We hire out bait boats and small underwater robots on lakes, and repair them in our own workshop. We need a ducted electric underwater thruster with a four-blade propeller, for new craft and as a spare.

1. Volume and price: 500 a year, at a works cost of no more than €70 each. The maker is a small motor workshop that can pay for two moulds or dies in all.
2. Thrust: 20 N ahead and 15 N astern on 24 V with the boat held, for as long as the battery lasts. It must also run on 12 V.
3. Supply: our controllers are reversible, three-phase and sensorless, with no current limit. Their 3.5 mm bullet sockets sit 200 mm from the thruster. The boat's 7.5 A fuse must hold at full throttle. A jammed propeller may draw 20 A at most, until the fuse blows.
4. Size: at most 85 mm long, 85 mm wide and 90 mm deep from the mounting face, leads aside.
5. Mass: at most 160 g without leads.
6. Mounting: a flat hull pad with three holes in line at 20 mm pitch. Thread-forming 3 mm screws come through from inside and stand 6 mm proud.
7. Surroundings: fresh water up to 30 °C with silt and weed, down to 10 m. Between hires it lies in vans that reach 60 °C.
8. Knocks: 50 N sideways on the free end of the turning parts must do no damage.
9. Repair: a propeller is changed at the bank in five minutes with simple hand tools, the thruster staying on the boat. A motor is changed without cutting or unsoldering its leads, and the duct is used again.

## Design

**What 20 N asks of the motor**

I take a thrust coefficient of 0.44 and a torque coefficient of 0.075 with the boat held; both need a tank test. A 60 mm propeller at 3,600 rpm (60 rev/s) then gives 0.44 × 1,000 × 60² × 0.06⁴ = 20.5 N and takes 0.075 × 1,000 × 60² × 0.06⁵ = 0.21 N m. That is 79 W at the shaft. I allow 0.28 N m as a peak.

The size limits would allow a 70 mm propeller, with the rail 0.5 mm lower. For the same thrust it saves about 11 W at the shaft, but needs 0.245 N m. In the same motor that adds about 18 W of copper loss, so 60 mm stays.

**Wet motor, direct drive**

| Choice | Options | Decision |
|---|---|---|
| Keeping water out | Sealed can with shaft seal; flooded motor | Flooded. At 10 m a can holds back 1 bar with a lip running in silt, and must pass about 50 W through its wall |
| Drive | Small motor with gears; direct | Direct. Gears need clean oil or must run in silt |
| Winding | Ready-made 1,000 rpm/V motor; own winding | Own. The ready one gives 9.55 mN m/A, so the propeller takes 22 A at 3,600 rpm. At full throttle it would run faster still and blow the fuse |
| Duct | Moulded; machined aluminium; printed | Printed, as shown below |

**A winding that limits its own current**

The controller has no current limit, so resistance must provide it. With 1.2 ohm between leads at 20 °C, a jam draws 24 / 1.2 = 20 A. At 5 °C copper has 6% less resistance and the jam draws about 21 A, over the limit, so the winding must be changed to about 1.3 ohm. A jam also puts 480 W into some 4 g of copper, about 300 K a second; the fuse's blowing time must be checked against that. At 255 rpm/V the motor gives 37 mN m/A, so 6 A makes 0.22 N m, enough for the propeller and some drag. On that estimate the 7.5 A fuse holds.

The price is heat: 6² × 1.2 × 1.18 (warm copper) = 51 W, or 55 W at 1.3 ohm. I estimate the winding at 45 to 50 K over the water, or up to 80 °C on the hottest day. Ports in the duct floor, motor base and rotor cap let water through.

The stator has 12 teeth, each with 17 turns of 0.315 mm wire, and is dipped in epoxy. Fourteen magnets run 0.52 mm from its steel and 0.37 mm from its coat. Teeth and rotor ring work at or near magnetic saturation, which keeps the bell at 28 mm but makes the torque constant a figure to measure.

**A duct without a mould**

The barrel is 62 mm at the mouth but 69 mm inside at its belly, so a moulded duct needs a collapsing core or two halves. The two tools that the budget allows go to the propeller and the laminations. In aluminium, the duct's 51 cm³ would weigh about 137 g instead of 65 g and take the thruster to about 225 g. PETG, printed upright, needs no tool, keeps the estimate under 160 g and softens near 80 °C, above the van's 60 °C.

The 35 mm motor cup leaves about 2,000 mm² for water between the struts, against 2,700 mm² swept by the blades. Seven slots of 18 × 9.5 mm add 1,090 mm² just ahead of the blade tips. The belly widens the passage round the cup's rim to 2,750 mm². In exchange, the blade tips run about 3.5 mm from the wall, wider than is best for thrust. They clear the mouth by 1 mm when the propeller goes in.

**The 50 N knock, followed to the hull**

The bearings' centres lie 23.5 mm apart, at 6 and 29.5 mm from the cable end; the spinner's tip is at 75 mm.

- Front bearing: 50 × 69 / 23.5 = 147 N, against 218 N static.
- Shaft, 4 mm: 50 × 41 / 5.4 mm³ = 380 MPa at the start of the first flat. Hardened 420, which yields above 1,000 MPa, carries it.
- Adapter stud: 50 × 22 / 6.4 = 172 MPa at the first thread, plus 47 MPa from 600 N of clamping. The 219 MPa stands against a yield of about 275 MPa, the thinnest margin in the metal parts.
- Struts: 50 × 67.5 / (1.5 × 32) = 70 N on the worst one. Over 14 mm that gives about 5 MPa where it meets the cup, along the printed layers.
- Rail: the knock rolls the thruster over a flat 7 mm wide. 50 × 43.5 / 3.5 = 620 N, or about 210 N a screw.

**Thrust both ways**

Ahead, thrust goes from adapter to cap, shim and front bearing, whose flange sits on the end of the base's tube. Astern, it goes through an E-clip and shim to the rear bearing's flange. Sliding the cap before its screw is locked sets 0.1 mm of end play.

Each set screw, tightened to 0.5 N m, presses with about 830 N on a shaft flat. Its tip is just under 2 mm across, so it resists about 830 × 0.9 mm = 0.7 N m before the flat tips, against 0.28 N m. A jam at 20 A can bring about 0.74 N m until the fuse blows, so the grip falls just short in a jam. Cap and adapter each need a second screw or a pin, not in the model yet, and then a test.

**Pieces and how they are made**

| Piece | Material | Process | What that asks of the shape |
|---|---|---|---|
| Duct | PETG | Filament print | Floor, struts and barrel start on the bed |
| Motor base | Aluminium 6061-T6 | Turned, milled, drilled, anodised | One straight bore for both bearings |
| Laminations, 32 | Electrical steel M400-50A | Stamped, bonded | 0.3 mm inner corners |
| Shaft | Stainless 420 | Turned, hardened, ground | One plain diameter |
| Rotor cap | Aluminium 6061-T6 | Turned, milled, anodised | Spigot and bore cut in one chucking |
| Rotor ring | Steel S355 | Turned from tube, plated, painted | Plain ring |
| Adapter, spinner | Aluminium 6061-T6 | Turned, cross-drilled, anodised; adapter's flats milled | Round about one axis, but for those flats and the cross holes |
| Propeller | PC | Injection moulded | Pull along the axis, 1.5° draft |

Bearings, magnets, screws, shims, clip, wire, resins and plugs are bought. At 500 a year, bar work needs no further tool.

**Leads that leave with the motor**

Three thin tails run through a notch in the base and a window in the cup's floor, where a cable tie takes their pull. Outside they are spliced to silicone leads, which are cut to 250 mm but drawn shorter. The window is 7.5 × 6.6 mm, and the largest item on a lead, the plug's 5.2 mm boot, passes it.

**Assembly and repair**

1. Bond, insulate, wind and dip the stator; bond it on the base.
2. Fit the bearings, shaft, shims and bell; set the play and fit the adapter.
3. Feed the tails through the window, seat the motor on its key and drive four M3 screws from the cable end. Tie the tails.
4. Fit propeller and spinner. The M5 thread is left-hand, so running ahead tightens it; a removable locker holds it astern, or a dry locking patch after a change at the bank.
5. Splice the leads to the tails, and fit plugs and boots. A spare motor comes with this done, and its leads pass the window whole.

The spinner's 2.8 mm cross hole takes a 2.5 mm bar. Once the nut is tight the bar lies partly below the duct's lip, so it must be no longer than about 60 mm.

**Check against the brief**

| Target | Verdict |
|---|---|
| 500 a year, two tools | Met: propeller mould and lamination die |
| €70 | Not costed; the printed duct, bar-turned parts and bought bearings serve it, but parts, printing and winding hours must be priced before release |
| 20 N ahead, 15 N astern, continuous | To be tested; 20 N estimated ahead, astern still to be worked out |
| 12 V running | To be tested; about 8 N estimated |
| Fuse holds; 20 A at a jam | Fuse to be tested, 6 A calculated; jam limit missed in cold water, at about 21 A, until the winding is changed |
| Plugs, 200 mm reach | Met with the leads cut to 250 mm; 3.5 mm bullets |
| 85 × 85 × 90 mm | Met: 75 × 74 × 80.5 mm |
| 160 g | Not shown until one is weighed: about 150 g estimated without leads, with the duct printed solid |
| Hull pad | Met: three blind holes at 20 mm pitch, 7.5 mm deep |
| Silt, weed, 10 m | To be tested; the bearing seals and the ring's paint are the doubts |
| 60 °C storage | To be tested under screw load |
| 50 N knock | Metal parts meet it by calculation; rail threads, cup floor and strut roots to be tested |
| Propeller change in five minutes | To be timed; needs the short bar, and a dry locking patch on the nut, as liquid locker won't cure in that time |
| Motor change | Met: four screws and a cable tie |

The weakest places are the rail's holes and the strut roots, the price of a printed duct.

design.py (build123d, millimetres) builds the pieces and their assembly, and ends with product, the parts list, where each made piece names the folder of its shop programs. Its other words: bodies: what moves as one, the first standing still; joins: how the copies of a body hold; joints: a tree, each at 0 in the pose drawn; cables: drawn only; order: each copy with the way it comes from, and how far; show: about six seconds of the product at work; stands: false if it is held, hung or bolted down; mounted: what a wall, door or bench holds; part_of: the larger machine; in_place: wound, tied or threaded where it sits; carries: the load of its use; yearly: how many are made in a year; spec: the ratings, loads, sizes and flows of such a product; drives: what moves each axis.

FILE: design.py
"""Ducted underwater thruster, 12-24 V, 20 A, with a flooded outrunner and a right-handed four-blade propeller.

Every piece is built about the thruster's axis, its own Z. Names ending in _Z are stations along that
axis from the duct's cable end, and local +X points at the mounting rail.
"""
import math
from functools import cache

from build123d import *


# Duct
DUCT_L, MOUTH_D, BELLY_D, WALL = 70, 66.5, 74, 2.5  # the rounded lips leave a bore of 62
LIP_R, BED_CHAMFER = 1, 0.5
SLOT_PLACES, SLOT_Z, SLOT_L, SLOT_W, SLOT_R, SLOT_EDGE_R = 8, 39, 18, 9.5, 4.2, 0.6
RAIL_L, RAIL_W, RAIL_TOP, RAIL_EDGE_R, RAIL_ROOT_R = 50, 11, 43.5, 2, 3
RAIL_HOLES, RAIL_PITCH, RAIL_HOLE_D = 3, 20, 2.5  # pilot holes for ST2.9 thread-forming hull screws
RAIL_HOLE_DEPTH = 7.5
CUP_D, CUP_BORE, CUP_RIM_Z, CUP_NOSE, CUP_NOSE_H = 35, 30, 29, 2, 3.5
STRUTS, STRUT_H = 3, 15
STRUT_T, STRUT_ROOT_T, STRUT_EDGE_R = 3.5, 7, 1.4
FLOOR_T, SEAT_H, SEAT_D = 4, 3, 28.4  # cup floor and the pilot seat of the motor
RELIEF_D, RELIEF_DEPTH, DRAIN_D = 8, 2.6, 5  # room for the shaft's end and clip
WINDOW_W, WINDOW_FROM = 7.5, 7.4  # opening in the floor that passes the leads with their splices and plugs
POST_W, POST_FROM, POST_CHEEK, POST_SILL = 4.5, 14, 1.5, 1  # the tails are tied to this post in the cup's wall

# Motor face: four M3 in a cross, pairs 16 and 19 apart, as on 22-size outrunners
SCREW_D, SCREW_L, SCREW_CLEAR, SCREW_HEAD_D, SCREW_HEAD_H = 3, 8, 3.4, 6.72, 1.86
SCREW_SPANS, M3_PITCH = (16, 19), 0.5
SCREW_POINTS = [Vector(SCREW_SPANS[k % 2] / 2, 0).rotate(Axis.Z, 45 + 90 * k) for k in range(4)]
PORTS, PORT_D, PORT_R = 4, 5, 10  # three cooling ports, and the notch of the tails in the first place
KEY_FLAT, KEY_W, KEY_TURN = 13, 11, 135  # a flat on the base's rim clocks it in the seat

# Each flange, 11.6 x 0.8, takes the thrust of one direction
BEARING_BORE, BEARING_D, BEARING_W, BEARING_FLANGE_D, BEARING_FLANGE_T = 4, 10, 4, 11.6, 0.8
INNER_RING_D, OUTER_RING_BORE, BALL_CIRCLE, BALL_D, BALL_PLAY = 6, 8.2, 7, 1.6, 0.02
SEAL_T, SEAL_SUNK = 0.4, 0.3

# Motor base
MOTOR_D, BASE_T, SHOULDER_D, SHOULDER_H, NOTCH_W = 28, 5, 12.9, 3.3, 6
STACK_BORE, STACK_FLAT, GLUE_GAP = 12.2, 5.85, 0.04
TUBE_D, TUBE_FLAT, TUBE_L = STACK_BORE - 2 * GLUE_GAP, STACK_FLAT - GLUE_GAP, 18.4
FLANGE_RECESS_D, BEARING_SEAT_D, LEAD_IN = BEARING_FLANGE_D + 0.2, BEARING_D - 0.01, 0.3
BASE_L = BASE_T + SHOULDER_H + TUBE_L
VENT_D, VENT_HEIGHT = 2, BASE_T + SHOULDER_H / 2  # drains the tube, and keeps the water's pressure off the bearings' seals

# Stator: 12 teeth, 22 x 16
STATOR_D, SHEET_T, LAMINATIONS, TEETH = 22, 0.5, 32, 12
YOKE_D, TOOTH_W, SHOE_T, SLOT_MOUTH, PUNCH_R = 14.4, 1.8, 0.8, 1.6, 0.3
STACK_L = LAMINATIONS * SHEET_T
LINER, LINER_EDGE_R = 0.2, 0.15  # epoxy powder, fused on slots and ends before winding
TURNS, WIRE_D = 17, 0.315  # bare copper fills 43% of an insulated slot
COIL_SECTIONS = ((7.45, 3.8), (9.6, 5))  # distance from the axis, width over the copper
COIL_HEAD, COIL_EDGE_R, LINK_T, LINK_D, LINK_BORE = 1.5, 1.2, 0.6, 20.6, 15
COAT, RIM_COAT, COAT_BORE, BEAD_L = 0.3, 0.15, 14, 1.6  # the dip coat, thinner where it is wiped; its bead round the tails

# Rotor: 14 poles, north and south in turn, 0.52 from the stator's steel and 0.37 from its coat
RING_BORE, RING_L, RING_COAT = 26, 22, 0.05
SPIGOT_D = RING_BORE - 2 * (RING_COAT + 0.03)  # spigot and magnets are bonded in the coated ring, with 0.03 of glue
MAGNETS, MAGNET_W, MAGNET_T = 14, 4.2, 1.4
ROTOR_BORE = SPIGOT_D - 2 * MAGNET_T
POCKET_W, FINGER_L = MAGNET_W + 0.1, 4  # the fingers of the cap's skirt space the magnets and take their torque
SEAL_COVER = 0.4  # resin over the magnets' free ends
CAP_T, RIM_T, CAP_HUB_D, CAP_HUB_H = 2, 1, 14, 4.6
CAP_PORTS, CAP_PORT_D, CAP_PORT_R = 6, 4, 9.3
SET_SCREW_D, SET_SCREW_L, SET_SCREW_DROP = 3, 5, 2.5  # below the top of the hub

# Shaft: a hardened and ground pin; cap and adapter slide on it and are set on its flats
SHAFT_D, SHAFT_SLIP, SHAFT_FLAT, SHAFT_FLAT_L = BEARING_BORE, 0.01, 1.6, 3.8
SHAFT_NOSE_L, SHAFT_TAIL_L = 6.1, 1.2
CLIP_D, CLIP_GROOVE_D, CLIP_T, CLIP_PLAY = 7, 3.2, 0.6, 0.05  # DIN 6799 size 3.2
SHIM_D, SHIM_T, END_PLAY = 6, 0.3, 0.1  # the play is set by sliding the cap before its screw is locked

# Propeller adapter
ADAPTER_D, ADAPTER_T = 15, 5.6
DRIVER_D, DRIVER_FLATS, DRIVER_H, DRIVER_PLAY = 9, 6.5, 3, 0.3  # two flats drive the hub
STUD_D, STUD_PITCH, STUD_L, THREAD_L = 5, 0.8, 16, 10  # M5 left-hand, so that running ahead tightens the nut
GRIP_DEPTH, GRIP_DRILL, GRIP_DRILL_DEPTH = 6.5, 3.8, 7
ADAPTER_L = ADAPTER_T + DRIVER_H + STUD_L

# Propeller
BLADES, HUB_D, HUB_L, HUB_DRAFT = 4, 13, 11.5, 1.5
BLADE_LAND = 0.8  # the blades' edges are thick enough for the melt to fill
HUB_BORE, BLADE_ROOT_R = STUD_D + 0.2, 0.6
BLADE_TIP_R, TIP_PITCH, ROOT_PITCH = 30, 71, 57  # a screw of 66 mm pitch at 0.7 of the radius
BLADE_HEIGHT, BLADE_RAKE = 7.1, 1  # height of the face on the blade's own X, and its rise toward the tip
# Distance from the axis; trailing edge across; leading edge across; thickness along the axis
BLADE_ROWS = [
    (4, 1.5, -2.8, 4.0),
    (8, 1.6, -7.0, 3.1),
    (12, 2.0, -10.5, 2.5),
    (16, 2.8, -12.7, 2.1),
    (20, 3.9, -13.1, 1.8),
    (24, 4.8, -11.7, 1.7),
    (27, 5.2, -8.5, 1.6),
    (29, 4.2, -4.3, 1.4),
    (29.9, 2.4, -0.6, 1.2),
]

# Spinner nut
SPINNER_D, SPINNER_L, SPINNER_TIP_R, SPINNER_SIDE_R, SPINNER_EDGE_R = 15.6, 19.5, 3.4, 80, 0.5
COLLAR_H, FLANK_D, FLANK_FROM = 1.4, 15, 2.2  # the flank flares into a narrow collar at the base
BAR_HOLE_D, BAR_HOLE_DROP = 2.8, 4.5
SPINNER_TAP_DEPTH, SPINNER_DRILL_DEPTH, STUD_TAP_DRILL, DRILL_POINT = 9, 10.5, 4.2, 140

# Leads
TAIL_D, LEAD_D, SLEEVE_D, SLEEVE_L = 1.4, 2.2, 3, 26
TAIL_PITCH, TAIL_SLANT, TAIL_BEND_R = 1.45, 33, 5  # side by side, they slant from the winding to the post
TAIL_PLACES = (-TAIL_PITCH, 0, TAIL_PITCH)
TIE_W, TIE_T, TIE_HEAD, TIE_HEAD_H, TIE_PLAY, TIE_BITE = 2.5, 1, 4.5, 3.5, 0.25, 0.15  # nylon cable tie, drawn into the tails' insulation
PLUG_D, PLUG_L, PIN_D, PIN_L = 4.4, 6, 3.5, 7  # 3.5 mm bullet plug
BOOT_D, BOOT_NECK_L, BOOT_GRIP = 5.2, 4, 0.04  # heat-shrink over the plug's solder cup

# Stations
BASE_Z = FLOOR_T
STACK_Z = BASE_Z + BASE_T + SHOULDER_H + LINER
LINK_Z = STACK_Z - COIL_HEAD - LINK_T / 2
FRONT_Z = BASE_Z + BASE_L + BEARING_FLANGE_T
CAP_Z = STACK_Z + STACK_L - FINGER_L
SKIRT_L = FRONT_Z + SHIM_T - CAP_Z
SPIGOT_L, CAP_L = SKIRT_L + CAP_T - RIM_T, SKIRT_L + CAP_T + CAP_HUB_H
RING_Z = CAP_Z + SPIGOT_L - RING_L
TIE_Z = POST_SILL + TIE_PLAY / 2
SHIM_Z = BASE_Z - END_PLAY - SHIM_T
CLIP_Z = SHIM_Z - CLIP_T
SHAFT_Z = CLIP_Z - SHAFT_TAIL_L
ADAPTER_Z = CAP_Z + CAP_L
SHAFT_L = ADAPTER_Z + SHAFT_NOSE_L - SHAFT_Z
SET_SCREWS_Z = (ADAPTER_Z - SET_SCREW_DROP, ADAPTER_Z + ADAPTER_T / 2)
HUB_Z = ADAPTER_Z + ADAPTER_T
SPINNER_Z = HUB_Z + HUB_L

# The middle tail: where it lies on the post, where its bend begins, and its root on the winding
TAIL_WAY = Vector(0, 0, -1).rotate(Axis.Y, -TAIL_SLANT)
TAIL_TIED = Vector(POST_FROM - TAIL_D / 2, 0, TIE_Z + TIE_W)
TAIL_BEND = TAIL_TIED + Vector(-TAIL_BEND_R, 0, 0) + Vector(TAIL_BEND_R, 0, 0).rotate(Axis.Y, -TAIL_SLANT)
TAIL_ROOT = TAIL_BEND + TAIL_WAY * ((LINK_Z - TAIL_BEND.Z) / TAIL_WAY.Z)

RAIL_LIFT, ROTOR_TURN, BAR_HOLE_TURN = 22.5, 50, 50

ON_BASE = (Align.CENTER, Align.CENTER, Align.MIN)
HANGING = (Align.CENTER, Align.CENTER, Align.MAX)
BETWEEN_SLOTS = Plane.XZ.rotated((0, 0, 2.5 * 360 / SLOT_PLACES))


def point_height(d):
    """Height of the cone that a drill of diameter d leaves."""
    return d / 2 / math.tan(math.radians(DRILL_POINT / 2))


def barrel_arc(depth):
    """Three points of the barrel's outline, at a depth below its outside."""
    mouth = MOUTH_D / 2 - depth
    return (mouth, 0), (BELLY_D / 2 - depth, DUCT_L / 2), (mouth, DUCT_L)


@cache
def barrel_room():
    """All that lies inside the middle of the barrel's wall; it trims the rail and the struts."""
    arc = barrel_arc(WALL / 2)
    with BuildPart() as room:
        with BuildSketch(BETWEEN_SLOTS):
            with BuildLine():
                ThreePointArc(*arc)
                Polyline(arc[2], (0, DUCT_L), (0, 0), arc[0])
            make_face()
        revolve(axis=Axis.Z)
    return room.part


def rail_body():
    with BuildPart() as rail:
        with BuildSketch(Plane.YZ.offset(RAIL_TOP)):
            with Locations((0, DUCT_L / 2)):
                SlotOverall(RAIL_L, RAIL_W, rotation=90)
        extrude(amount=MOUTH_D / 2 - WALL - RAIL_TOP)
        fillet(rail.faces().sort_by(Axis.X)[-1].edges(), RAIL_EDGE_R)
        add(barrel_room(), mode=Mode.SUBTRACT)
    return rail.part


def strut_body():
    """A vane from the cup to the barrel along +X, flared toward both roots and rounded on top."""
    inner, outer = SEAT_D / 2 + 0.2, BELLY_D / 2 - WALL / 2
    with BuildPart() as strut:
        with BuildSketch():
            with BuildLine():
                for side in (1, -1):
                    ThreePointArc((inner, side * STRUT_ROOT_T / 2), ((inner + outer) / 2, side * STRUT_T / 2), (outer, side * STRUT_ROOT_T / 2))
                for x in (inner, outer):
                    Line((x, -STRUT_ROOT_T / 2), (x, STRUT_ROOT_T / 2))
            make_face()
        extrude(amount=STRUT_H)
        fillet(strut.faces().sort_by(Axis.Z)[-1].edges().filter_by(GeomType.CIRCLE), STRUT_EDGE_R)
        add(barrel_room(), mode=Mode.INTERSECT)
        with Locations((0, 0, FLOOR_T)):
            Cylinder((CUP_D + CUP_BORE) / 4, STRUT_H, align=ON_BASE, mode=Mode.SUBTRACT)
    return strut.part


def tie_loop(t):
    """A band of thickness t round the post and the tails on it."""
    near, far = POST_FROM - TAIL_D + TIE_BITE, CUP_D / 2
    with BuildSketch() as loop:
        with Locations(((near + far) / 2, 0)):
            RectangleRounded(far - near + 2 * t, POST_W + 2 * t, TAIL_D / 2 + t)
            RectangleRounded(far - near, POST_W, TAIL_D / 2, mode=Mode.SUBTRACT)
    return loop.sketch


def make_duct():
    outside, inside, rail, strut = barrel_arc(0), barrel_arc(WALL), rail_body(), strut_body()
    with BuildPart() as duct:
        # Barrel
        with BuildSketch(BETWEEN_SLOTS) as wall:
            with BuildLine():
                ThreePointArc(*outside)
                ThreePointArc(*inside)
                Line(inside[0], outside[0])
                Line(inside[2], outside[2])
            make_face()
            fillet(wall.vertices().group_by(Axis.Y)[-1], LIP_R)
            chamfer(wall.vertices().group_by(Axis.Y)[0], BED_CHAMFER)
        revolve(axis=Axis.Z)
        # Mounting rail, blended into the barrel
        add(rail)
        fillet(duct.edges(Select.NEW), RAIL_ROOT_R)
        with Locations(Plane.YZ.offset(RAIL_TOP)):
            with Locations((0, DUCT_L / 2)):
                with GridLocations(0, RAIL_PITCH, 1, RAIL_HOLES):
                    Cylinder(RAIL_HOLE_D / 2, RAIL_HOLE_DEPTH, align=HANGING, mode=Mode.SUBTRACT)
        # Ring of slots, the rail taking the first place
        with BuildSketch(*[Plane.YZ.rotated((0, 0, 360 * k / SLOT_PLACES)) for k in range(1, SLOT_PLACES)]):
            with Locations((0, SLOT_Z)):
                RectangleRounded(SLOT_W, SLOT_L, SLOT_R)
        extrude(amount=BELLY_D, mode=Mode.SUBTRACT)
        skin = duct.faces().sort_by(SortBy.AREA)[-2:].sort_by(lambda face: face.bounding_box().size.Y)[-1]
        slots = [wire for wire in skin.inner_wires() if wire.bounding_box().size.Z < SLOT_L + 1]
        fillet([edge for wire in slots for edge in wire.edges()], SLOT_EDGE_R)
        # Motor cup with its pilot seat
        seat, bore = SEAT_D / 2, CUP_BORE / 2
        with BuildSketch(Plane.XZ) as cup:
            Polygon((DRAIN_D / 2, 0), (CUP_D / 2 - CUP_NOSE, 0), (CUP_D / 2, CUP_NOSE_H), (CUP_D / 2, CUP_RIM_Z),
                    (bore, CUP_RIM_Z), (bore, FLOOR_T + SEAT_H + bore - seat), (seat, FLOOR_T + SEAT_H), (seat, FLOOR_T),
                    (RELIEF_D / 2, FLOOR_T), (RELIEF_D / 2, FLOOR_T - RELIEF_DEPTH), (DRAIN_D / 2, FLOOR_T - RELIEF_DEPTH), align=None)
            chamfer(cup.vertices().group_by(Axis.Y)[-1], BED_CHAMFER)
        revolve(axis=Axis.Z)
        # Struts, one opposite the rail
        with PolarLocations(0, STRUTS, start_angle=180):
            add(strut)
        # Motor screws and ports
        with Locations(*[Pos(point) * Rot(180, 0, 0) for point in SCREW_POINTS]):
            CounterSinkHole(SCREW_CLEAR / 2, SCREW_HEAD_D / 2, FLOOR_T, 90)
        with Locations(*PolarLocations(PORT_R, PORTS).locations[1:]):
            Cylinder(PORT_D / 2, FLOOR_T, align=ON_BASE, mode=Mode.SUBTRACT)
        # Key for the flat of the motor base, with the seat's lead-in
        key = KEY_FLAT + (SEAT_D - MOTOR_D) / 2
        with BuildSketch(Plane.XZ.rotated((0, 0, KEY_TURN))):
            Polygon((key, FLOOR_T), (bore, FLOOR_T), (bore, FLOOR_T + SEAT_H + bore - key), (key, FLOOR_T + SEAT_H), align=None)
        extrude(amount=KEY_W / 2, both=True)
        # Window for the leads, and the post with the way of the tie
        with Locations((POST_FROM, 0)):
            Box(CUP_D / 2 - POST_FROM, WINDOW_W + 2 * POST_CHEEK, FLOOR_T, align=(Align.MIN, Align.CENTER, Align.MIN))
        with BuildSketch():
            with Locations((WINDOW_FROM + WINDOW_W / 2, 0)):
                Circle(WINDOW_W / 2)
                Rectangle(WINDOW_W, WINDOW_W, align=(Align.MIN, Align.CENTER))
            split(bisect_by=Plane.YZ.offset(POST_FROM), keep=Keep.BOTTOM)
        extrude(amount=FLOOR_T, mode=Mode.SUBTRACT)
        with BuildSketch(Plane.XY.offset(POST_SILL)):
            add(tie_loop((WINDOW_W - POST_W) / 2))
        extrude(amount=TIE_W + TIE_PLAY, mode=Mode.SUBTRACT)
    return duct.part


def make_motor_base():
    shoulder = BASE_T + SHOULDER_H
    with BuildPart() as base:
        with BuildSketch(Plane.XZ) as section:
            Polygon((FLANGE_RECESS_D / 2, 0), (MOTOR_D / 2, 0), (MOTOR_D / 2, BASE_T), (SHOULDER_D / 2, BASE_T),
                    (SHOULDER_D / 2, shoulder), (TUBE_D / 2, shoulder), (TUBE_D / 2, BASE_L), (BEARING_SEAT_D / 2, BASE_L),
                    (BEARING_SEAT_D / 2, BEARING_FLANGE_T), (FLANGE_RECESS_D / 2, BEARING_FLANGE_T), align=None)
            ends = section.vertices().filter_by(lambda v: v.X in (MOTOR_D / 2, BEARING_SEAT_D / 2) or v.Y == BASE_L)
            chamfer(ends, LEAD_IN)
        revolve(axis=Axis.Z)
        # Flat that clocks the stator and takes its torque
        with Locations((TUBE_FLAT, 0, shoulder)):
            Box(TUBE_D, TUBE_D, TUBE_L, align=(Align.MIN, Align.CENTER, Align.MIN), mode=Mode.SUBTRACT)
        with Locations(*SCREW_POINTS):
            Cylinder(SCREW_D / 2, BASE_T, align=ON_BASE, mode=Mode.SUBTRACT)
        with PolarLocations(PORT_R, PORTS):
            Cylinder(PORT_D / 2, BASE_T, align=ON_BASE, mode=Mode.SUBTRACT)
        # Open notch for the tails, and the flat for the duct's key
        with BuildSketch():
            with Locations((MOTOR_D / 2, 0)):
                SlotCenterToCenter(MOTOR_D - 2 * PORT_R, NOTCH_W)
            with PolarLocations(KEY_FLAT, 1, start_angle=KEY_TURN):
                Rectangle(MOTOR_D, MOTOR_D, align=(Align.MIN, Align.CENTER))
        extrude(amount=BASE_T, mode=Mode.SUBTRACT)
        with Locations((0, 0, VENT_HEIGHT)):
            Cylinder(VENT_D / 2, MOTOR_D, rotation=(90, 0, 0), mode=Mode.SUBTRACT)
    return base.part


def flatted_round(d, flat):
    with BuildSketch() as outline:
        Circle(d / 2)
        with Locations((flat, 0)):
            Rectangle(d, d, align=(Align.MIN, Align.CENTER), mode=Mode.SUBTRACT)
    return outline.sketch


@cache
def lamination_outline():
    with BuildSketch() as outline:
        Circle(STATOR_D / 2)
        Circle(STATOR_D / 2 - SHOE_T, mode=Mode.SUBTRACT)
        with PolarLocations(STATOR_D / 2, TEETH, start_angle=180 / TEETH):
            Rectangle(4 * SHOE_T, SLOT_MOUTH, mode=Mode.SUBTRACT)
        with PolarLocations(0, TEETH):
            Rectangle(STATOR_D / 2 - SHOE_T / 2, TOOTH_W, align=(Align.MIN, Align.CENTER))
        Circle(YOKE_D / 2)
        fillet(outline.vertices().filter_by(lambda v: math.hypot(v.X, v.Y) < STATOR_D / 2 - SHOE_T / 2), PUNCH_R)
        add(flatted_round(STACK_BORE, STACK_FLAT), mode=Mode.SUBTRACT)
    return outline.sketch


def make_lamination():
    with BuildPart() as lamination:
        extrude(lamination_outline(), SHEET_T)
    return lamination.part


@cache
def insulated_core():
    """The stack with its insulation, as one solid; z = 0 is the stack's foot."""
    with BuildPart() as core:
        with BuildSketch(Plane.XY.offset(-LINER)):
            add(Face(lamination_outline().face().outer_wire()))
            offset(amount=LINER)
            Circle(STATOR_D / 2, mode=Mode.INTERSECT)
        extrude(amount=STACK_L + 2 * LINER)
        ends = [edge for level in (0, -1) for edge in core.edges().group_by(Axis.Z)[level]]
        fillet([edge for edge in ends if math.hypot(edge.center().X, edge.center().Y) < STATOR_D / 2 - LINER / 4], LINER_EDGE_R)
    return core.part


def make_core_insulation():
    """Epoxy powder, fused on the hot stack in a fluid bed. It lines the slots and rounds the teeth's corners for the wire; bore and rim stay bare."""
    with BuildPart() as insulation:
        add(insulated_core())
        extrude(lamination_outline(), STACK_L, mode=Mode.SUBTRACT)
        extrude(flatted_round(STACK_BORE, STACK_FLAT), STACK_L + LINER, both=True, mode=Mode.SUBTRACT)
    return insulation.part


def coil_body(skin=0):
    """The outside of one coil on the tooth along +X, under a skin."""
    with BuildPart() as coil:
        for (distance, width), side in zip(COIL_SECTIONS, (-1, 1)):
            with BuildSketch(Plane.YZ.offset(distance + side * skin)):
                with Locations((0, STACK_L / 2)):
                    RectangleRounded(width + 2 * skin, STACK_L + 2 * (COIL_HEAD + skin), COIL_EDGE_R + skin)
        loft()
    return coil.part


@cache
def make_winding():
    """Twelve coils on the insulated teeth, and under them the ring of links that makes three phases in star; z = 0 is the stack's foot."""
    outside = coil_body()
    with BuildPart() as coil:
        add(outside)
        with BuildSketch(Plane.YZ):
            with Locations((0, STACK_L / 2)):
                RectangleRounded(TOOTH_W + 2 * LINER, STACK_L + 2 * LINER, LINER_EDGE_R)
        extrude(amount=STATOR_D / 2, mode=Mode.SUBTRACT)
    with BuildPart() as winding:
        with BuildSketch(Plane.XY.offset(LINK_Z - STACK_Z)):
            Circle(LINK_D / 2)
            Circle(LINK_BORE / 2, mode=Mode.SUBTRACT)
        extrude(amount=LINK_T)
        with PolarLocations(0, TEETH):
            add(coil.part)
    return winding.part


def make_epoxy_coat():
    """The wound stator is dipped under vacuum before it goes on the base, on a PTFE mandrel that plugs its bore. The resin fills the slots,
    clings to the coils and buries the tails' joints; a sizing ring wipes the rim, and the mandrel turns until it gels. z = 0 is the stack's foot."""
    inner, rim, links, foot = COAT_BORE / 2, STATOR_D / 2 + RIM_COAT, LINK_D / 2 + COAT, LINK_Z - STACK_Z - COAT
    top, skin = STACK_L + LINER + COAT, coil_body(COAT)
    root = Plane(TAIL_ROOT - (0, 0, STACK_Z), x_dir=(0, 1, 0), z_dir=TAIL_WAY)
    with BuildPart() as coat:
        with BuildSketch(Plane.XZ) as section:
            Polygon((inner, foot), (links, foot), (rim, -LINER - COAT), (rim, top), (inner, top), align=None)
            fillet(section.vertices().filter_by(lambda v: v.X > inner), COAT)
        revolve(axis=Axis.Z)
        with PolarLocations(0, TEETH):
            add(split(skin, Plane.XY.offset(STACK_L), mode=Mode.PRIVATE))
        with BuildSketch(root.offset(-LINK_T)):
            SlotCenterToCenter(2 * TAIL_PITCH, TAIL_D + 2 * COAT)
        extrude(amount=LINK_T + BEAD_L)
        # The room of core, winding and tails
        add(insulated_core(), mode=Mode.SUBTRACT)
        add(make_winding(), mode=Mode.SUBTRACT)
        with BuildSketch(root.offset(-LINK_T / 4)):
            with Locations(*[(place, 0) for place in TAIL_PLACES]):
                Circle(TAIL_D / 2)
        extrude(amount=LINK_T + BEAD_L, mode=Mode.SUBTRACT)
    return coat.part


def make_bearing_outer():
    """The flanged outer ring with its two lip seals, and its balls drawn as one round track"""
    with BuildPart() as ring:
        Cylinder(BEARING_D / 2, BEARING_W, align=ON_BASE)
        Cylinder(BEARING_FLANGE_D / 2, BEARING_FLANGE_T, align=ON_BASE)
        Hole(OUTER_RING_BORE / 2)
        with Locations((0, 0, BEARING_W / 2)):
            Torus(BALL_CIRCLE / 2, BALL_D / 2)
        with BuildSketch(*[Plane.XY.offset(z) for z in (SEAL_SUNK, BEARING_W - SEAL_SUNK - SEAL_T)]):
            Circle(OUTER_RING_BORE / 2)
            Circle(INNER_RING_D / 2 + BALL_PLAY, mode=Mode.SUBTRACT)
        extrude(amount=SEAL_T)
    return ring.part


def make_bearing_inner():
    with BuildPart() as ring:
        Cylinder(INNER_RING_D / 2, BEARING_W, align=ON_BASE)
        Hole(BEARING_BORE / 2)
        with Locations((0, 0, BEARING_W / 2)):
            Torus(BALL_CIRCLE / 2, BALL_D / 2 + BALL_PLAY, mode=Mode.SUBTRACT)
    return ring.part


def make_shim():
    with BuildPart() as shim:
        Cylinder(SHIM_D / 2, SHIM_T, align=ON_BASE)
        Hole(SHAFT_D / 2)
    return shim.part


def make_rotor_ring():
    with BuildPart() as ring:
        Cylinder(MOTOR_D / 2, RING_L, align=ON_BASE)
        Hole(RING_BORE / 2)
        chamfer(ring.edges().filter_by(GeomType.CIRCLE).group_by(SortBy.RADIUS)[0], LEAD_IN)
    return ring.part


def make_magnet():
    """An arc with parallel sides, on +X."""
    with BuildPart() as magnet:
        with BuildSketch():
            Circle(SPIGOT_D / 2)
            Circle(ROTOR_BORE / 2, mode=Mode.SUBTRACT)
            Rectangle(MOTOR_D, MAGNET_W, align=(Align.MIN, Align.CENTER), mode=Mode.INTERSECT)
        extrude(amount=STACK_L)
    return magnet.part


def make_magnet_seal():
    """Epoxy paste, knifed between the magnets up to the cap's fingers and wiped flush, with a fillet from their free ends to the ring's mouth.
    It leaves none of the ring's bore in the water, and a dab more balances the bell; z = 0 is the magnets' foot."""
    inner, outer, mouth, fingers = ROTOR_BORE / 2, RING_BORE / 2, RING_Z + LEAD_IN - STACK_Z, STACK_L - FINGER_L
    with BuildPart() as seal:
        with BuildSketch(Plane.XZ):
            Polygon((outer - SEAL_COVER, mouth), (outer, mouth), (outer, fingers), (inner, fingers), (inner, -SEAL_COVER), align=None)
        revolve(axis=Axis.Z)
        with PolarLocations(ROTOR_BORE / 2, MAGNETS):
            Box(4 * MAGNET_T, MAGNET_W, STACK_L, align=ON_BASE, mode=Mode.SUBTRACT)
    return seal.part


def make_rotor_cap():
    """z = 0 is the tips of its fingers."""
    shaft, inner, spigot, top = SHAFT_D / 2, ROTOR_BORE / 2, SPIGOT_D / 2, SKIRT_L + CAP_T
    with BuildPart() as cap:
        with BuildSketch(Plane.XZ) as section:
            Polygon((shaft, SKIRT_L), (inner, SKIRT_L), (inner, 0), (spigot, 0), (spigot, SPIGOT_L), (MOTOR_D / 2, SPIGOT_L),
                    (MOTOR_D / 2, top), (CAP_HUB_D / 2, top), (CAP_HUB_D / 2, CAP_L), (shaft, CAP_L), align=None)
            corners = [(shaft, SKIRT_L), (inner, 0), (spigot, 0), (MOTOR_D / 2, top), (CAP_HUB_D / 2, CAP_L)]
            chamfer(section.vertices().filter_by(lambda v: any(math.dist((v.X, v.Y), corner) < 0.01 for corner in corners)), LEAD_IN)
        revolve(axis=Axis.Z)
        # A pocket for each magnet, whose floor is its stop
        with PolarLocations(inner, MAGNETS):
            Box(4 * MAGNET_T, POCKET_W, FINGER_L, align=ON_BASE, mode=Mode.SUBTRACT)
        with PolarLocations(CAP_PORT_R, CAP_PORTS, start_angle=180 / CAP_PORTS):
            Hole(CAP_PORT_D / 2)
        with BuildSketch(Plane.YZ):
            with Locations((0, CAP_L - SET_SCREW_DROP)):
                Circle(SET_SCREW_D / 2)
        extrude(amount=CAP_HUB_D / 2, mode=Mode.SUBTRACT)
    return cap.part


def make_shaft():
    with BuildPart() as shaft:
        Cylinder((SHAFT_D - SHAFT_SLIP) / 2, SHAFT_L, align=ON_BASE)
        chamfer(shaft.edges().filter_by(GeomType.CIRCLE), LEAD_IN)
        # Groove for the clip
        with BuildSketch(Plane.XY.offset(SHAFT_TAIL_L - CLIP_PLAY)):
            Circle(SHAFT_D)
            Circle(CLIP_GROOVE_D / 2, mode=Mode.SUBTRACT)
        extrude(amount=CLIP_T + CLIP_PLAY, mode=Mode.SUBTRACT)
        # Flats for the set screws of cap and adapter
        with Locations(*[(SHAFT_FLAT, 0, z - SHAFT_Z) for z in SET_SCREWS_Z]):
            Box(SHAFT_D, SHAFT_D, SHAFT_FLAT_L, align=(Align.MIN, Align.CENTER, Align.CENTER), mode=Mode.SUBTRACT)
    return shaft.part


def driver_outline(play=0):
    with BuildSketch() as outline:
        Circle((DRIVER_D + play) / 2)
        Rectangle(2 * DRIVER_D, DRIVER_FLATS + play, mode=Mode.INTERSECT)
    return outline.sketch


def make_adapter():
    with BuildPart() as adapter:
        # Drive flange
        Cylinder(ADAPTER_D / 2, ADAPTER_T, align=ON_BASE)
        chamfer(adapter.edges().filter_by(GeomType.CIRCLE), LEAD_IN)
        # Driver, and the stud for the spinner
        with Locations((0, 0, ADAPTER_T)):
            Cylinder(DRIVER_D / 2, DRIVER_H, align=ON_BASE)
            chamfer(adapter.edges().sort_by(Axis.Z)[-1], LEAD_IN)
            with GridLocations(0, DRIVER_FLATS + ADAPTER_D, 1, 2):
                Box(ADAPTER_D, ADAPTER_D, DRIVER_H, align=ON_BASE, mode=Mode.SUBTRACT)
            Cylinder(STUD_D / 2, DRIVER_H + STUD_L, align=ON_BASE)
        chamfer(adapter.edges().sort_by(Axis.Z)[-1], 2 * LEAD_IN)
        # Reamed seat of the shaft
        with BuildSketch(Plane.XZ):
            Polygon((0, 0), (SHAFT_D / 2 + LEAD_IN, 0), (SHAFT_D / 2, LEAD_IN), (SHAFT_D / 2, GRIP_DEPTH), (GRIP_DRILL / 2, GRIP_DEPTH),
                    (GRIP_DRILL / 2, GRIP_DRILL_DEPTH), (0, GRIP_DRILL_DEPTH + point_height(GRIP_DRILL)), align=None)
        revolve(axis=Axis.Z, mode=Mode.SUBTRACT)
        with BuildSketch(Plane.YZ):
            with Locations((0, ADAPTER_T / 2)):
                Circle(SET_SCREW_D / 2)
        extrude(amount=ADAPTER_D / 2, mode=Mode.SUBTRACT)
    return adapter.part


def blade_line(distance, trail, lead):
    """Trailing edge, middle and leading edge of a blade's section, across and high, on the surface of the screw."""
    points = []
    for across in (trail, (trail + lead) / 2, lead):
        radius = math.hypot(distance, across)
        pitch = ROOT_PITCH + (TIP_PITCH - ROOT_PITCH) * (radius - HUB_D / 2) / (BLADE_TIP_R - HUB_D / 2)
        points.append(Vector(across, BLADE_HEIGHT + BLADE_RAKE * radius / BLADE_TIP_R + pitch * math.atan2(across, distance) / math.tau))
    return points


def make_propeller():
    """Ogival blades: a helical pressure face toward the spinner and an arched back toward the motor."""
    with BuildPart() as blade:
        for distance, trail_y, lead_y, thickness in BLADE_ROWS:
            (trail, middle, lead), land = blade_line(distance, trail_y, lead_y), Vector(0, BLADE_LAND / 2)
            with BuildSketch(Plane.YZ.offset(distance)):
                with BuildLine():
                    Line(trail - land, trail + land)
                    Spline(trail + land, middle + land, lead + land)
                    Line(lead + land, lead - land)
                    Spline(lead - land, middle + land - (0, thickness), trail - land)
                make_face()
        loft()
    waist, taper = HUB_L / 2, HUB_L / 2 * math.tan(math.radians(HUB_DRAFT))
    with BuildPart() as propeller:
        with BuildSketch(Plane.XZ):
            Polygon((0, 0), (HUB_D / 2 - taper, 0), (HUB_D / 2, waist), (HUB_D / 2 - taper, HUB_L), (0, HUB_L), align=None)
        revolve(axis=Axis.Z)
        with PolarLocations(0, BLADES):
            add(blade.part)
        fillet(propeller.edges(Select.NEW), BLADE_ROOT_R)
        Cone(HUB_BORE / 2 + taper, HUB_BORE / 2, HUB_L, align=ON_BASE, mode=Mode.SUBTRACT)
        # Pocket for the adapter's driver
        extrude(driver_outline(DRIVER_PLAY), DRIVER_H + DRIVER_PLAY, taper=HUB_DRAFT, mode=Mode.SUBTRACT)
    return propeller.part


def spinner_outline():
    """From the tip to the collar: the round of the nose and the flank, as (radius, z) arcs with their centres."""
    nose, foot = Vector(0, SPINNER_L - SPINNER_TIP_R), Vector(FLANK_D / 2, FLANK_FROM)
    a, b, span = SPINNER_SIDE_R - SPINNER_TIP_R, SPINNER_SIDE_R, (foot - nose).length
    centre = nose + (foot - nose).normalized().rotate(Axis.Z, -math.degrees(math.acos((a * a + span * span - b * b) / (2 * a * span)))) * a
    high = centre + (nose - centre).normalized() * SPINNER_SIDE_R
    return [(Vector(0, SPINNER_L), high, nose), (high, foot, centre)]


def make_spinner():
    arcs = spinner_outline()
    with BuildPart() as spinner:
        with BuildSketch(Plane.XZ) as section:
            with BuildLine():
                for start, end, centre in arcs:
                    RadiusArc(start, end, (start - centre).length)
                Polyline(arcs[-1][1], (SPINNER_D / 2, COLLAR_H), (SPINNER_D / 2, 0),
                         (STUD_D / 2 + LEAD_IN, 0), (STUD_D / 2, LEAD_IN), (STUD_D / 2, SPINNER_TAP_DEPTH),
                         (STUD_TAP_DRILL / 2, SPINNER_TAP_DEPTH), (STUD_TAP_DRILL / 2, SPINNER_DRILL_DEPTH),
                         (0, SPINNER_DRILL_DEPTH + point_height(STUD_TAP_DRILL)), (0, SPINNER_L))
            make_face()
            fillet(section.vertices().group_by(Axis.Y)[0].sort_by(Axis.X)[-1], SPINNER_EDGE_R)
        revolve(axis=Axis.Z)
        # Cross hole for the tightening bar
        with Locations((0, 0, SPINNER_L - BAR_HOLE_DROP)):
            Cylinder(BAR_HOLE_D / 2, SPINNER_D, rotation=(0, 90, 0), mode=Mode.SUBTRACT)
    return spinner.part


def make_motor_screw():
    """ISO 10642, its head's face at z = 0."""
    with BuildPart() as screw:
        Cylinder(SCREW_D / 2, SCREW_L, align=HANGING)
        chamfer(screw.edges().sort_by(Axis.Z)[0], LEAD_IN)
        Cone(SCREW_D / 2, SCREW_HEAD_D / 2, SCREW_HEAD_H, align=HANGING)
        with BuildSketch():
            RegularPolygon(1, 6, major_radius=False)
        extrude(amount=-1.3, mode=Mode.SUBTRACT)
    return screw.part


def make_set_screw():
    """ISO 4026, its socket end at z = 0."""
    with BuildPart() as screw:
        Cylinder(SET_SCREW_D / 2, SET_SCREW_L, align=HANGING)
        chamfer(screw.edges().sort_by(Axis.Z)[0], LEAD_IN)
        with BuildSketch():
            RegularPolygon(0.75, 6, major_radius=False)
        extrude(amount=-2, mode=Mode.SUBTRACT)
    return screw.part


def make_clip():
    """DIN 6799, open toward +X."""
    with BuildPart() as clip:
        with BuildSketch():
            Circle(CLIP_D / 2)
            Circle(CLIP_GROOVE_D / 2, mode=Mode.SUBTRACT)
            Rectangle(CLIP_D, 0.85 * CLIP_GROOVE_D, align=(Align.MIN, Align.CENTER), mode=Mode.SUBTRACT)
        extrude(amount=CLIP_T)
    return clip.part


def make_tie():
    """Drawn tight round tails and post, and cut off at its head."""
    with BuildPart() as tie:
        extrude(tie_loop(TIE_T), TIE_W)
        with Locations((CUP_D / 2, 0, TIE_W / 2)):
            Box(TIE_HEAD_H, TIE_HEAD, TIE_HEAD, align=(Align.MIN, Align.CENTER, Align.CENTER))
        fillet(tie.faces().sort_by(Axis.X)[-1].edges(), TIE_T / 2)
    return tie.part


def make_splice():
    """Heat-shrink over the soldered joint of a tail (from z = 0) and a lead."""
    with BuildPart() as splice:
        Cylinder(SLEEVE_D / 2, SLEEVE_L, align=ON_BASE)
        chamfer(splice.edges().filter_by(GeomType.CIRCLE), 0.2)
        Hole(TAIL_D / 2)
        with Locations((0, 0, SLEEVE_L)):
            Hole(LEAD_D / 2, SLEEVE_L / 2)
    return splice.part


def make_plug():
    with BuildPart() as plug:
        Cylinder(PIN_D / 2, PLUG_L + PIN_L, align=ON_BASE)
        fillet(plug.edges().sort_by(Axis.Z)[-1], 1)
        Cylinder(PLUG_D / 2, PLUG_L, align=ON_BASE)
        Cylinder(LEAD_D / 2, PLUG_L / 2, align=ON_BASE, mode=Mode.SUBTRACT)
    return plug.part


def make_boot():
    """Shrunk on the plug's cup (from z = 0) and on the lead behind it."""
    with BuildPart() as boot:
        Cylinder(BOOT_D / 2, PLUG_L, align=ON_BASE)
        Cone(SLEEVE_D / 2, BOOT_D / 2, BOOT_NECK_L, align=HANGING)
        Hole(LEAD_D / 2)
        Cylinder((PLUG_D - BOOT_GRIP) / 2, PLUG_L, align=ON_BASE, mode=Mode.SUBTRACT)
    return boot.part


AXIS_HEIGHT = BELLY_D / 2
FRAME = Plane((0, 0, AXIS_HEIGHT), x_dir=Vector(0, -1, 0).rotate(Axis.X, -RAIL_LIFT), z_dir=(1, 0, 0))


def station(z, turn=0):
    """The place of a piece at z along the axis, turned about it."""
    return FRAME.location * Pos(0, 0, z) * Rot(0, 0, turn)


PHASES = [("#b03a2e rubber", "#d42020 rubber"), ("#dcb52a rubber", "black rubber"), ("#1f7a5c rubber", "#6f9bcb rubber")]
BUNDLE = Plane((-19.5, -23.5, 27.5), x_dir=(-1, 1, 0), z_dir=(-3, -3, -2))
SPLICES = [Plane(BUNDLE.from_local_coords(at), x_dir=BUNDLE.x_dir, z_dir=BUNDLE.z_dir) for at in ((0, -1, 1), (-4.2, -0.5, 2), (4, 1, -1))]
PLUGS = [Plane((x, y, BOOT_D / 2), z_dir=way) for x, y, way in ((-61, -49, (-1, 0, 0)), (-60, -56, (-1, -0.2, 0)), (-62, -42, (-1, 0.2, 0)))]


def phase_cables(k):
    """The tail from the winding to its splice, and the lead from there to its plug."""
    ahead, out = Vector(0, 0, 1), Vector(0, 0, -1)
    inside = ((TAIL_ROOT, TAIL_WAY), (TAIL_BEND, TAIL_WAY), (TAIL_TIED, out), (Vector(TAIL_TIED.X, 0, -1), out))
    tail = [(FRAME, at + (0, TAIL_PLACES[k]), way) for at, way in inside] + [(SPLICES[k], ahead * z, ahead) for z in (-1, SLEEVE_L / 2)]
    lead = [(SPLICES[k], ahead * z, ahead) for z in (SLEEVE_L / 2, SLEEVE_L + 1)] + [(PLUGS[k], ahead * z, ahead) for z in (-BOOT_NECK_L - 1, PLUG_L / 2)]
    return [{"d": d, "finish": finish,
             "through": [["duct", plane.from_local_coords(at), plane.from_local_coords(way) - plane.origin] for plane, at, way in points]}
            for d, finish, points in zip((TAIL_D, LEAD_D), PHASES[k], (tail, lead))]


def copies(name, count):
    return [f"{name}-{k + 1}" for k in range(count)]


def put(names, way, travel):
    return {"put": [names] if isinstance(names, str) else names, "from": way, "travel": travel}

if __name__ == "__main__":
    outer_ring, inner_ring, shim = make_bearing_outer(), make_bearing_inner(), make_shim()
    lamination, magnet, motor_screw = make_lamination(), make_magnet(), make_motor_screw()
    set_screw, splice, plug, boot = make_set_screw(), make_splice(), make_plug(), make_boot()
    bearing_places = [station(BASE_Z), station(FRONT_Z) * Rot(180, 0, 0)]
    assembly = Compound(children=[
        station(0) * make_duct(),  # Duct-1
        station(BASE_Z) * make_motor_base(),  # Motor base-1
        *[station(0) * Pos(p) * Rot(180, 0, 0) * motor_screw for p in SCREW_POINTS],  # Motor screw
        *[station(STACK_Z + k * SHEET_T) * lamination for k in range(LAMINATIONS)],  # Lamination
        station(STACK_Z) * make_core_insulation(),  # Core insulation-1
        station(STACK_Z) * make_winding(),  # Stator winding-1
        station(STACK_Z) * make_epoxy_coat(),  # Epoxy coat-1
        *[place * outer_ring for place in bearing_places],  # Bearing outer ring
        *[place * inner_ring for place in bearing_places],  # Bearing inner ring
        station(SHAFT_Z, ROTOR_TURN) * make_shaft(),  # Shaft-1
        station(CAP_Z, ROTOR_TURN) * make_rotor_cap(),  # Rotor cap-1
        *[station(z, ROTOR_TURN) * Pos(SHAFT_FLAT + SET_SCREW_L, 0, 0) * Rot(0, 90, 0) * set_screw for z in SET_SCREWS_Z],  # Set screw
        station(RING_Z) * make_rotor_ring(),  # Rotor ring-1
        *[station(STACK_Z, ROTOR_TURN + 360 * k / MAGNETS) * magnet for k in range(MAGNETS)],  # Magnet
        station(STACK_Z, ROTOR_TURN) * make_magnet_seal(),  # Magnet seal-1
        *[station(z) * shim for z in (SHIM_Z, FRONT_Z)],  # Shim
        station(CLIP_Z, 90) * make_clip(),  # E-clip-1
        station(ADAPTER_Z, ROTOR_TURN) * make_adapter(),  # Propeller adapter-1
        station(HUB_Z, ROTOR_TURN) * make_propeller(),  # Propeller-1
        station(SPINNER_Z, BAR_HOLE_TURN) * make_spinner(),  # Spinner-1
        station(TIE_Z) * make_tie(),  # Cable tie-1
        *[place.location * splice for place in SPLICES],  # Splice
        *[place.location * plug for place in PLUGS],  # Bullet plug
        *[place.location * boot for place in PLUGS],  # Plug boot
    ])

STACK, POLES, SCREWS = copies("Lamination", LAMINATIONS), copies("Magnet", MAGNETS), copies("Motor screw", len(SCREW_POINTS))
MOUTH_SIDE, CABLE_SIDE = [1, 0, 0], [-1, 0, 0]
SET_SCREW_SIDE = FRAME.x_dir.rotate(Axis.X, ROTOR_TURN)
THRUST, THRUST_ASTERN = 20, 15  # N, static, at full throttle on 24 V
RATED_TORQUE, PEAK_TORQUE = 0.21, 0.28  # N m, at 6 A and at 8 A
BEARING = "flanged ball bearing SMF104-2RS 4x10x4, stainless, rubber seals on both sides, waterproof grease"
RED, BLACK = "#8e0f16 anodised aluminium", "#141416 anodised aluminium"


def left_thread(male, d, pitch, start, end):
    return {"male": male, "d": d, "pitch": pitch, "left": True, "from": start, "to": end}


product = {
    "name": "Ducted underwater thruster, 12-24 V 20 A",
    "yearly": 500,
    "part_of": "bait boat or small underwater robot",
    "stands": False,
    "mounted": ["Duct-1"],
    "pieces": {
        "Duct": {"folder": "duct", "material": "PETG", "finish": "#9fd93f plastic"},
        "Motor base": {"folder": "motor_base", "material": "aluminium 6061-T6", "finish": BLACK},
        "Lamination": {"folder": "lamination", "material": "electrical steel M400-50A", "finish": "steel"},
        "Shaft": {"folder": "shaft", "material": "stainless steel 420", "finish": "stainless steel"},
        "Rotor cap": {"folder": "rotor_cap", "material": "aluminium 6061-T6", "finish": BLACK},
        "Rotor ring": {"folder": "rotor_ring", "material": "structural steel S355", "finish": "black paint"},
        "Propeller adapter": {"folder": "propeller_adapter", "material": "aluminium 6061-T6", "finish": RED,
                              "threads": [left_thread(True, STUD_D, STUD_PITCH, [0, 0, ADAPTER_L], [0, 0, ADAPTER_L - THREAD_L])]},
        "Propeller": {"folder": "propeller", "material": "PC", "finish": "#0e0e10 plastic"},
        "Spinner": {"folder": "spinner", "material": "aluminium 6061-T6", "finish": RED,
                    "threads": [left_thread(False, STUD_D, STUD_PITCH, [0, 0, 0], [0, 0, SPINNER_TAP_DEPTH])]},
        # Only powder, wire and resins are bought: the maker coats, winds and dips the stator and seals the bell. The coils are drawn solid
        "Core insulation": {"bought": "epoxy powder for slot insulation, class F", "material": "epoxy", "finish": "#2f8f5b plastic", "grams": 0.7},
        "Stator winding": {"bought": f"motor winding of class H enamelled copper wire {WIRE_D}, {TURNS} turns a tooth, three phases in star, 24 V",
                           "material": "copper", "finish": "copper", "grams": 6},
        "Epoxy coat": {"bought": "thixotropic epoxy dipping resin, class F, heat-conducting", "material": "epoxy", "finish": "clear", "grams": 1.5},
        "Magnet": {"bought": f"neodymium arc magnet N42SH {STACK_L:g} x {MAGNET_W} x {MAGNET_T}, nickel plated and epoxy coated",
                   "material": "neodymium", "finish": "nickel", "grams": 0.71},
        "Magnet seal": {"bought": "waterproof epoxy resin paste", "material": "epoxy", "finish": "black plastic", "grams": 0.6},
        "Bearing outer ring": {"bought": BEARING, "material": "stainless steel 420", "finish": "stainless steel", "grams": 1.1},
        "Bearing inner ring": {"bought": BEARING, "material": "stainless steel 420", "finish": "stainless steel", "grams": 0.4},
        "Motor screw": {"bought": f"ISO10642 M{SCREW_D}x{SCREW_L}", "material": "stainless steel 316", "finish": "stainless steel"},
        "Set screw": {"bought": f"ISO4026 M{SET_SCREW_D}x{SET_SCREW_L}", "material": "stainless steel 316", "finish": "stainless steel"},
        "Shim": {"bought": f"shim washer {SHAFT_D} x {SHIM_D} x {SHIM_T}, stainless", "material": "stainless steel 316", "finish": "stainless steel"},
        "E-clip": {"bought": f"DIN6799 {CLIP_GROOVE_D}", "material": "stainless spring steel 301", "finish": "stainless steel"},
        "Cable tie": {"bought": f"nylon cable tie {TIE_W} x 100", "material": "PA6", "finish": "black plastic", "grams": 0.15},
        "Splice": {"bought": "solder splice in adhesive-lined heat-shrink sleeve 3 x 26", "material": "polyolefin", "finish": "black rubber", "grams": 0.4},
        "Bullet plug": {"bought": "bullet connector plug 3.5 mm, 40 A, gold plated", "material": "brass", "finish": "gold", "grams": 0.9},
        "Plug boot": {"bought": "heat-shrink sleeve, 10 mm long", "material": "polyolefin", "finish": "black rubber", "grams": 0.1},
    },
    "bodies": {
        "duct": ["Duct-1"],
        "rotor": ["Shaft-1", "Rotor cap-1", *copies("Set screw", 2), "Rotor ring-1", *POLES, "Magnet seal-1", *copies("Bearing inner ring", 2),
                  *copies("Shim", 2), "E-clip-1", "Propeller adapter-1", "Propeller-1", "Spinner-1"],
    },
    "joins": [
        *[[ring, "Motor base-1", "press"] for ring in copies("Bearing outer ring", 2)],
        *[[a, b, "glue"] for a, b in zip(STACK, STACK[1:])],
        *[[sheet, "Motor base-1", "glue"] for sheet in STACK],
        ["Core insulation-1", STACK[0], "glue"],
        ["Stator winding-1", "Core insulation-1", "linked"],
        *[["Epoxy coat-1", dipped, "glue"] for dipped in ("Stator winding-1", "Core insulation-1")],
        ["Cable tie-1", "Duct-1", "tie"],
        ["Rotor ring-1", "Rotor cap-1", "glue"],
        *[[pole, seat, "glue"] for pole in POLES for seat in ("Rotor ring-1", "Rotor cap-1")],
        ["Magnet seal-1", "Rotor ring-1", "glue"],
        ["E-clip-1", "Shaft-1", "snap"],
        ["Spinner-1", "Propeller adapter-1", "glue"],
        ["Set screw-1", "Rotor cap-1", "glue"],
        ["Set screw-2", "Propeller adapter-1", "glue"],
        *[[screw, "Motor base-1", "glue"] for screw in SCREWS],
        *[[boot, plug, "press"] for boot, plug in zip(copies("Plug boot", 3), copies("Bullet plug", 3))],  # shrunk on
    ],
    "joints": [{"name": "propeller", "type": "hinge", "on": "duct", "moves": "rotor", "at": [STACK_Z, 0, AXIS_HEIGHT], "axis": [-1, 0, 0]}],
    # 255 rpm/V, or 37 mN m an ampere, and 1.2 ohm between two leads, so that a plain controller may run it at full throttle:
    #   24 V, boat held: 3600 rpm, 6 A, 145 W, 0.21 N m, 20 N of thrust; under way 4500 rpm and 4 A
    #   12 V, boat held: 2200 rpm, 2.4 A, 8 N
    #   24 V, propeller jammed: 20 A, the most that it can draw
    # At 6 A the winding loses 50 W and stands about 45 K over the water, which flows through the ports of floor, base and cap.
    "drives": [{"joint": "propeller", "by": ["Stator winding-1", "Rotor ring-1"], "rated": RATED_TORQUE, "peak": PEAK_TORQUE, "speed": 4500 * 6,
                "brake": False}],
    # Supply: one rail, 12 to 24 V DC and 20 A at most, from the boat's battery through its main switch (the stop) and a 7.5 A fuse, which
    # a fouled propeller blows, to an ordinary reversible sensorless 30 A controller in the dry hull; all are sold apart. The phases
    # come in at the plugs: U by the red lead and red tail, V by the black lead and yellow tail, W by the blue lead and green tail;
    # the star point closes the circuit. Leads are 18 AWG silicone wire. Tails are stranded 20 AWG thin-wall wire, soldered to the winding
    # under its coat; the tie holds them to the duct and takes their pull. There is no brake, encoder, sensor, board or fan.
    "cables": [cable for k in range(len(PHASES)) for cable in phase_cables(k)],
    "order": [
        {"group": "stator", "steps": [
            {"put": [STACK[0]]},
            *[put(sheet, MOUTH_SIDE, 5) for sheet in STACK[1:]],
            {"put": ["Core insulation-1"], "in_place": "poured"},  # fused on in a fluid bed
            {"put": ["Stator winding-1"], "in_place": "wound"},
            {"put": ["Epoxy coat-1"], "in_place": "poured"}]},  # dipped
        {"group": "bell", "steps": [
            {"put": ["Rotor cap-1"]},
            put("Rotor ring-1", CABLE_SIDE, 12),
            put(POLES, CABLE_SIDE, 22),
            {"put": ["Magnet seal-1"], "in_place": "poured"}]},  # knifed in
        {"group": "spindle", "steps": [
            {"put": ["Shaft-1"]},
            put("E-clip-1", -FRAME.y_dir, 10),
            put("Shim-1", MOUTH_SIDE, 45)]},
        {"group": "motor", "steps": [
            {"put": ["Motor base-1"]},
            put("@stator", MOUTH_SIDE, 25),
            put(["Bearing outer ring-1", "Bearing inner ring-1"], CABLE_SIDE, 8),
            put(["Bearing outer ring-2", "Bearing inner ring-2"], MOUTH_SIDE, 8),
            put("@spindle", CABLE_SIDE, 45),
            put("Shim-2", MOUTH_SIDE, 16),
            put("@bell", MOUTH_SIDE, 40),
            put("Set screw-1", SET_SCREW_SIDE, 14),
            put("Propeller adapter-1", MOUTH_SIDE, 10),
            put("Set screw-2", SET_SCREW_SIDE, 14)]},
        {"put": ["Duct-1"]},
        put("@motor", MOUTH_SIDE, 75),
        put(SCREWS, CABLE_SIDE, 15),
        {"put": ["Cable tie-1"], "in_place": "tied"},  # with it cut and the screws out, the motor comes away with its leads whole
        put("Propeller-1", MOUTH_SIDE, 30),
        put("Spinner-1", MOUTH_SIDE, 18),
        put(copies("Splice", 3), BUNDLE.z_dir, 10),
        *[put(plug, place.z_dir, 8) for plug, place in zip(copies("Bullet plug", 3), PLUGS)],
        *[put(boot, -place.z_dir, 8) for boot, place in zip(copies("Plug boot", 3), PLUGS)],
    ],
    "show": [
        {"move": {"propeller": 1440}, "seconds": 3.5, "steady": True},
        {"move": {"propeller": 1530}, "seconds": 0.7},
        {"move": {"propeller": 720}, "seconds": 2, "steady": True},
    ],
    "carries": [{"on": ["Propeller-1"], "newtons": THRUST, "way": CABLE_SIDE}],
    "spec": {
        "grams": 140,
        "volts": 24, "watts": 480,
        "loads": [{"on": "Propeller-1", "newtons": THRUST, "way": CABLE_SIDE}, {"on": "Propeller-1", "newtons": THRUST_ASTERN, "way": MOUTH_SIDE},
                  {"joint": "propeller", "newton_metres": PEAK_TORQUE},
                  {"on": "Spinner-1", "newtons": 50, "way": [0, 0, -1], "at": [DUCT_L + 2, 0, AXIS_HEIGHT]}],  # a knock on the tip
        "flows": [{"of": "water", "bar": 0.1, "in": [2, -24, AXIS_HEIGHT], "out": [DUCT_L - 2, -24, AXIS_HEIGHT], "bore": 12}],
    },
}
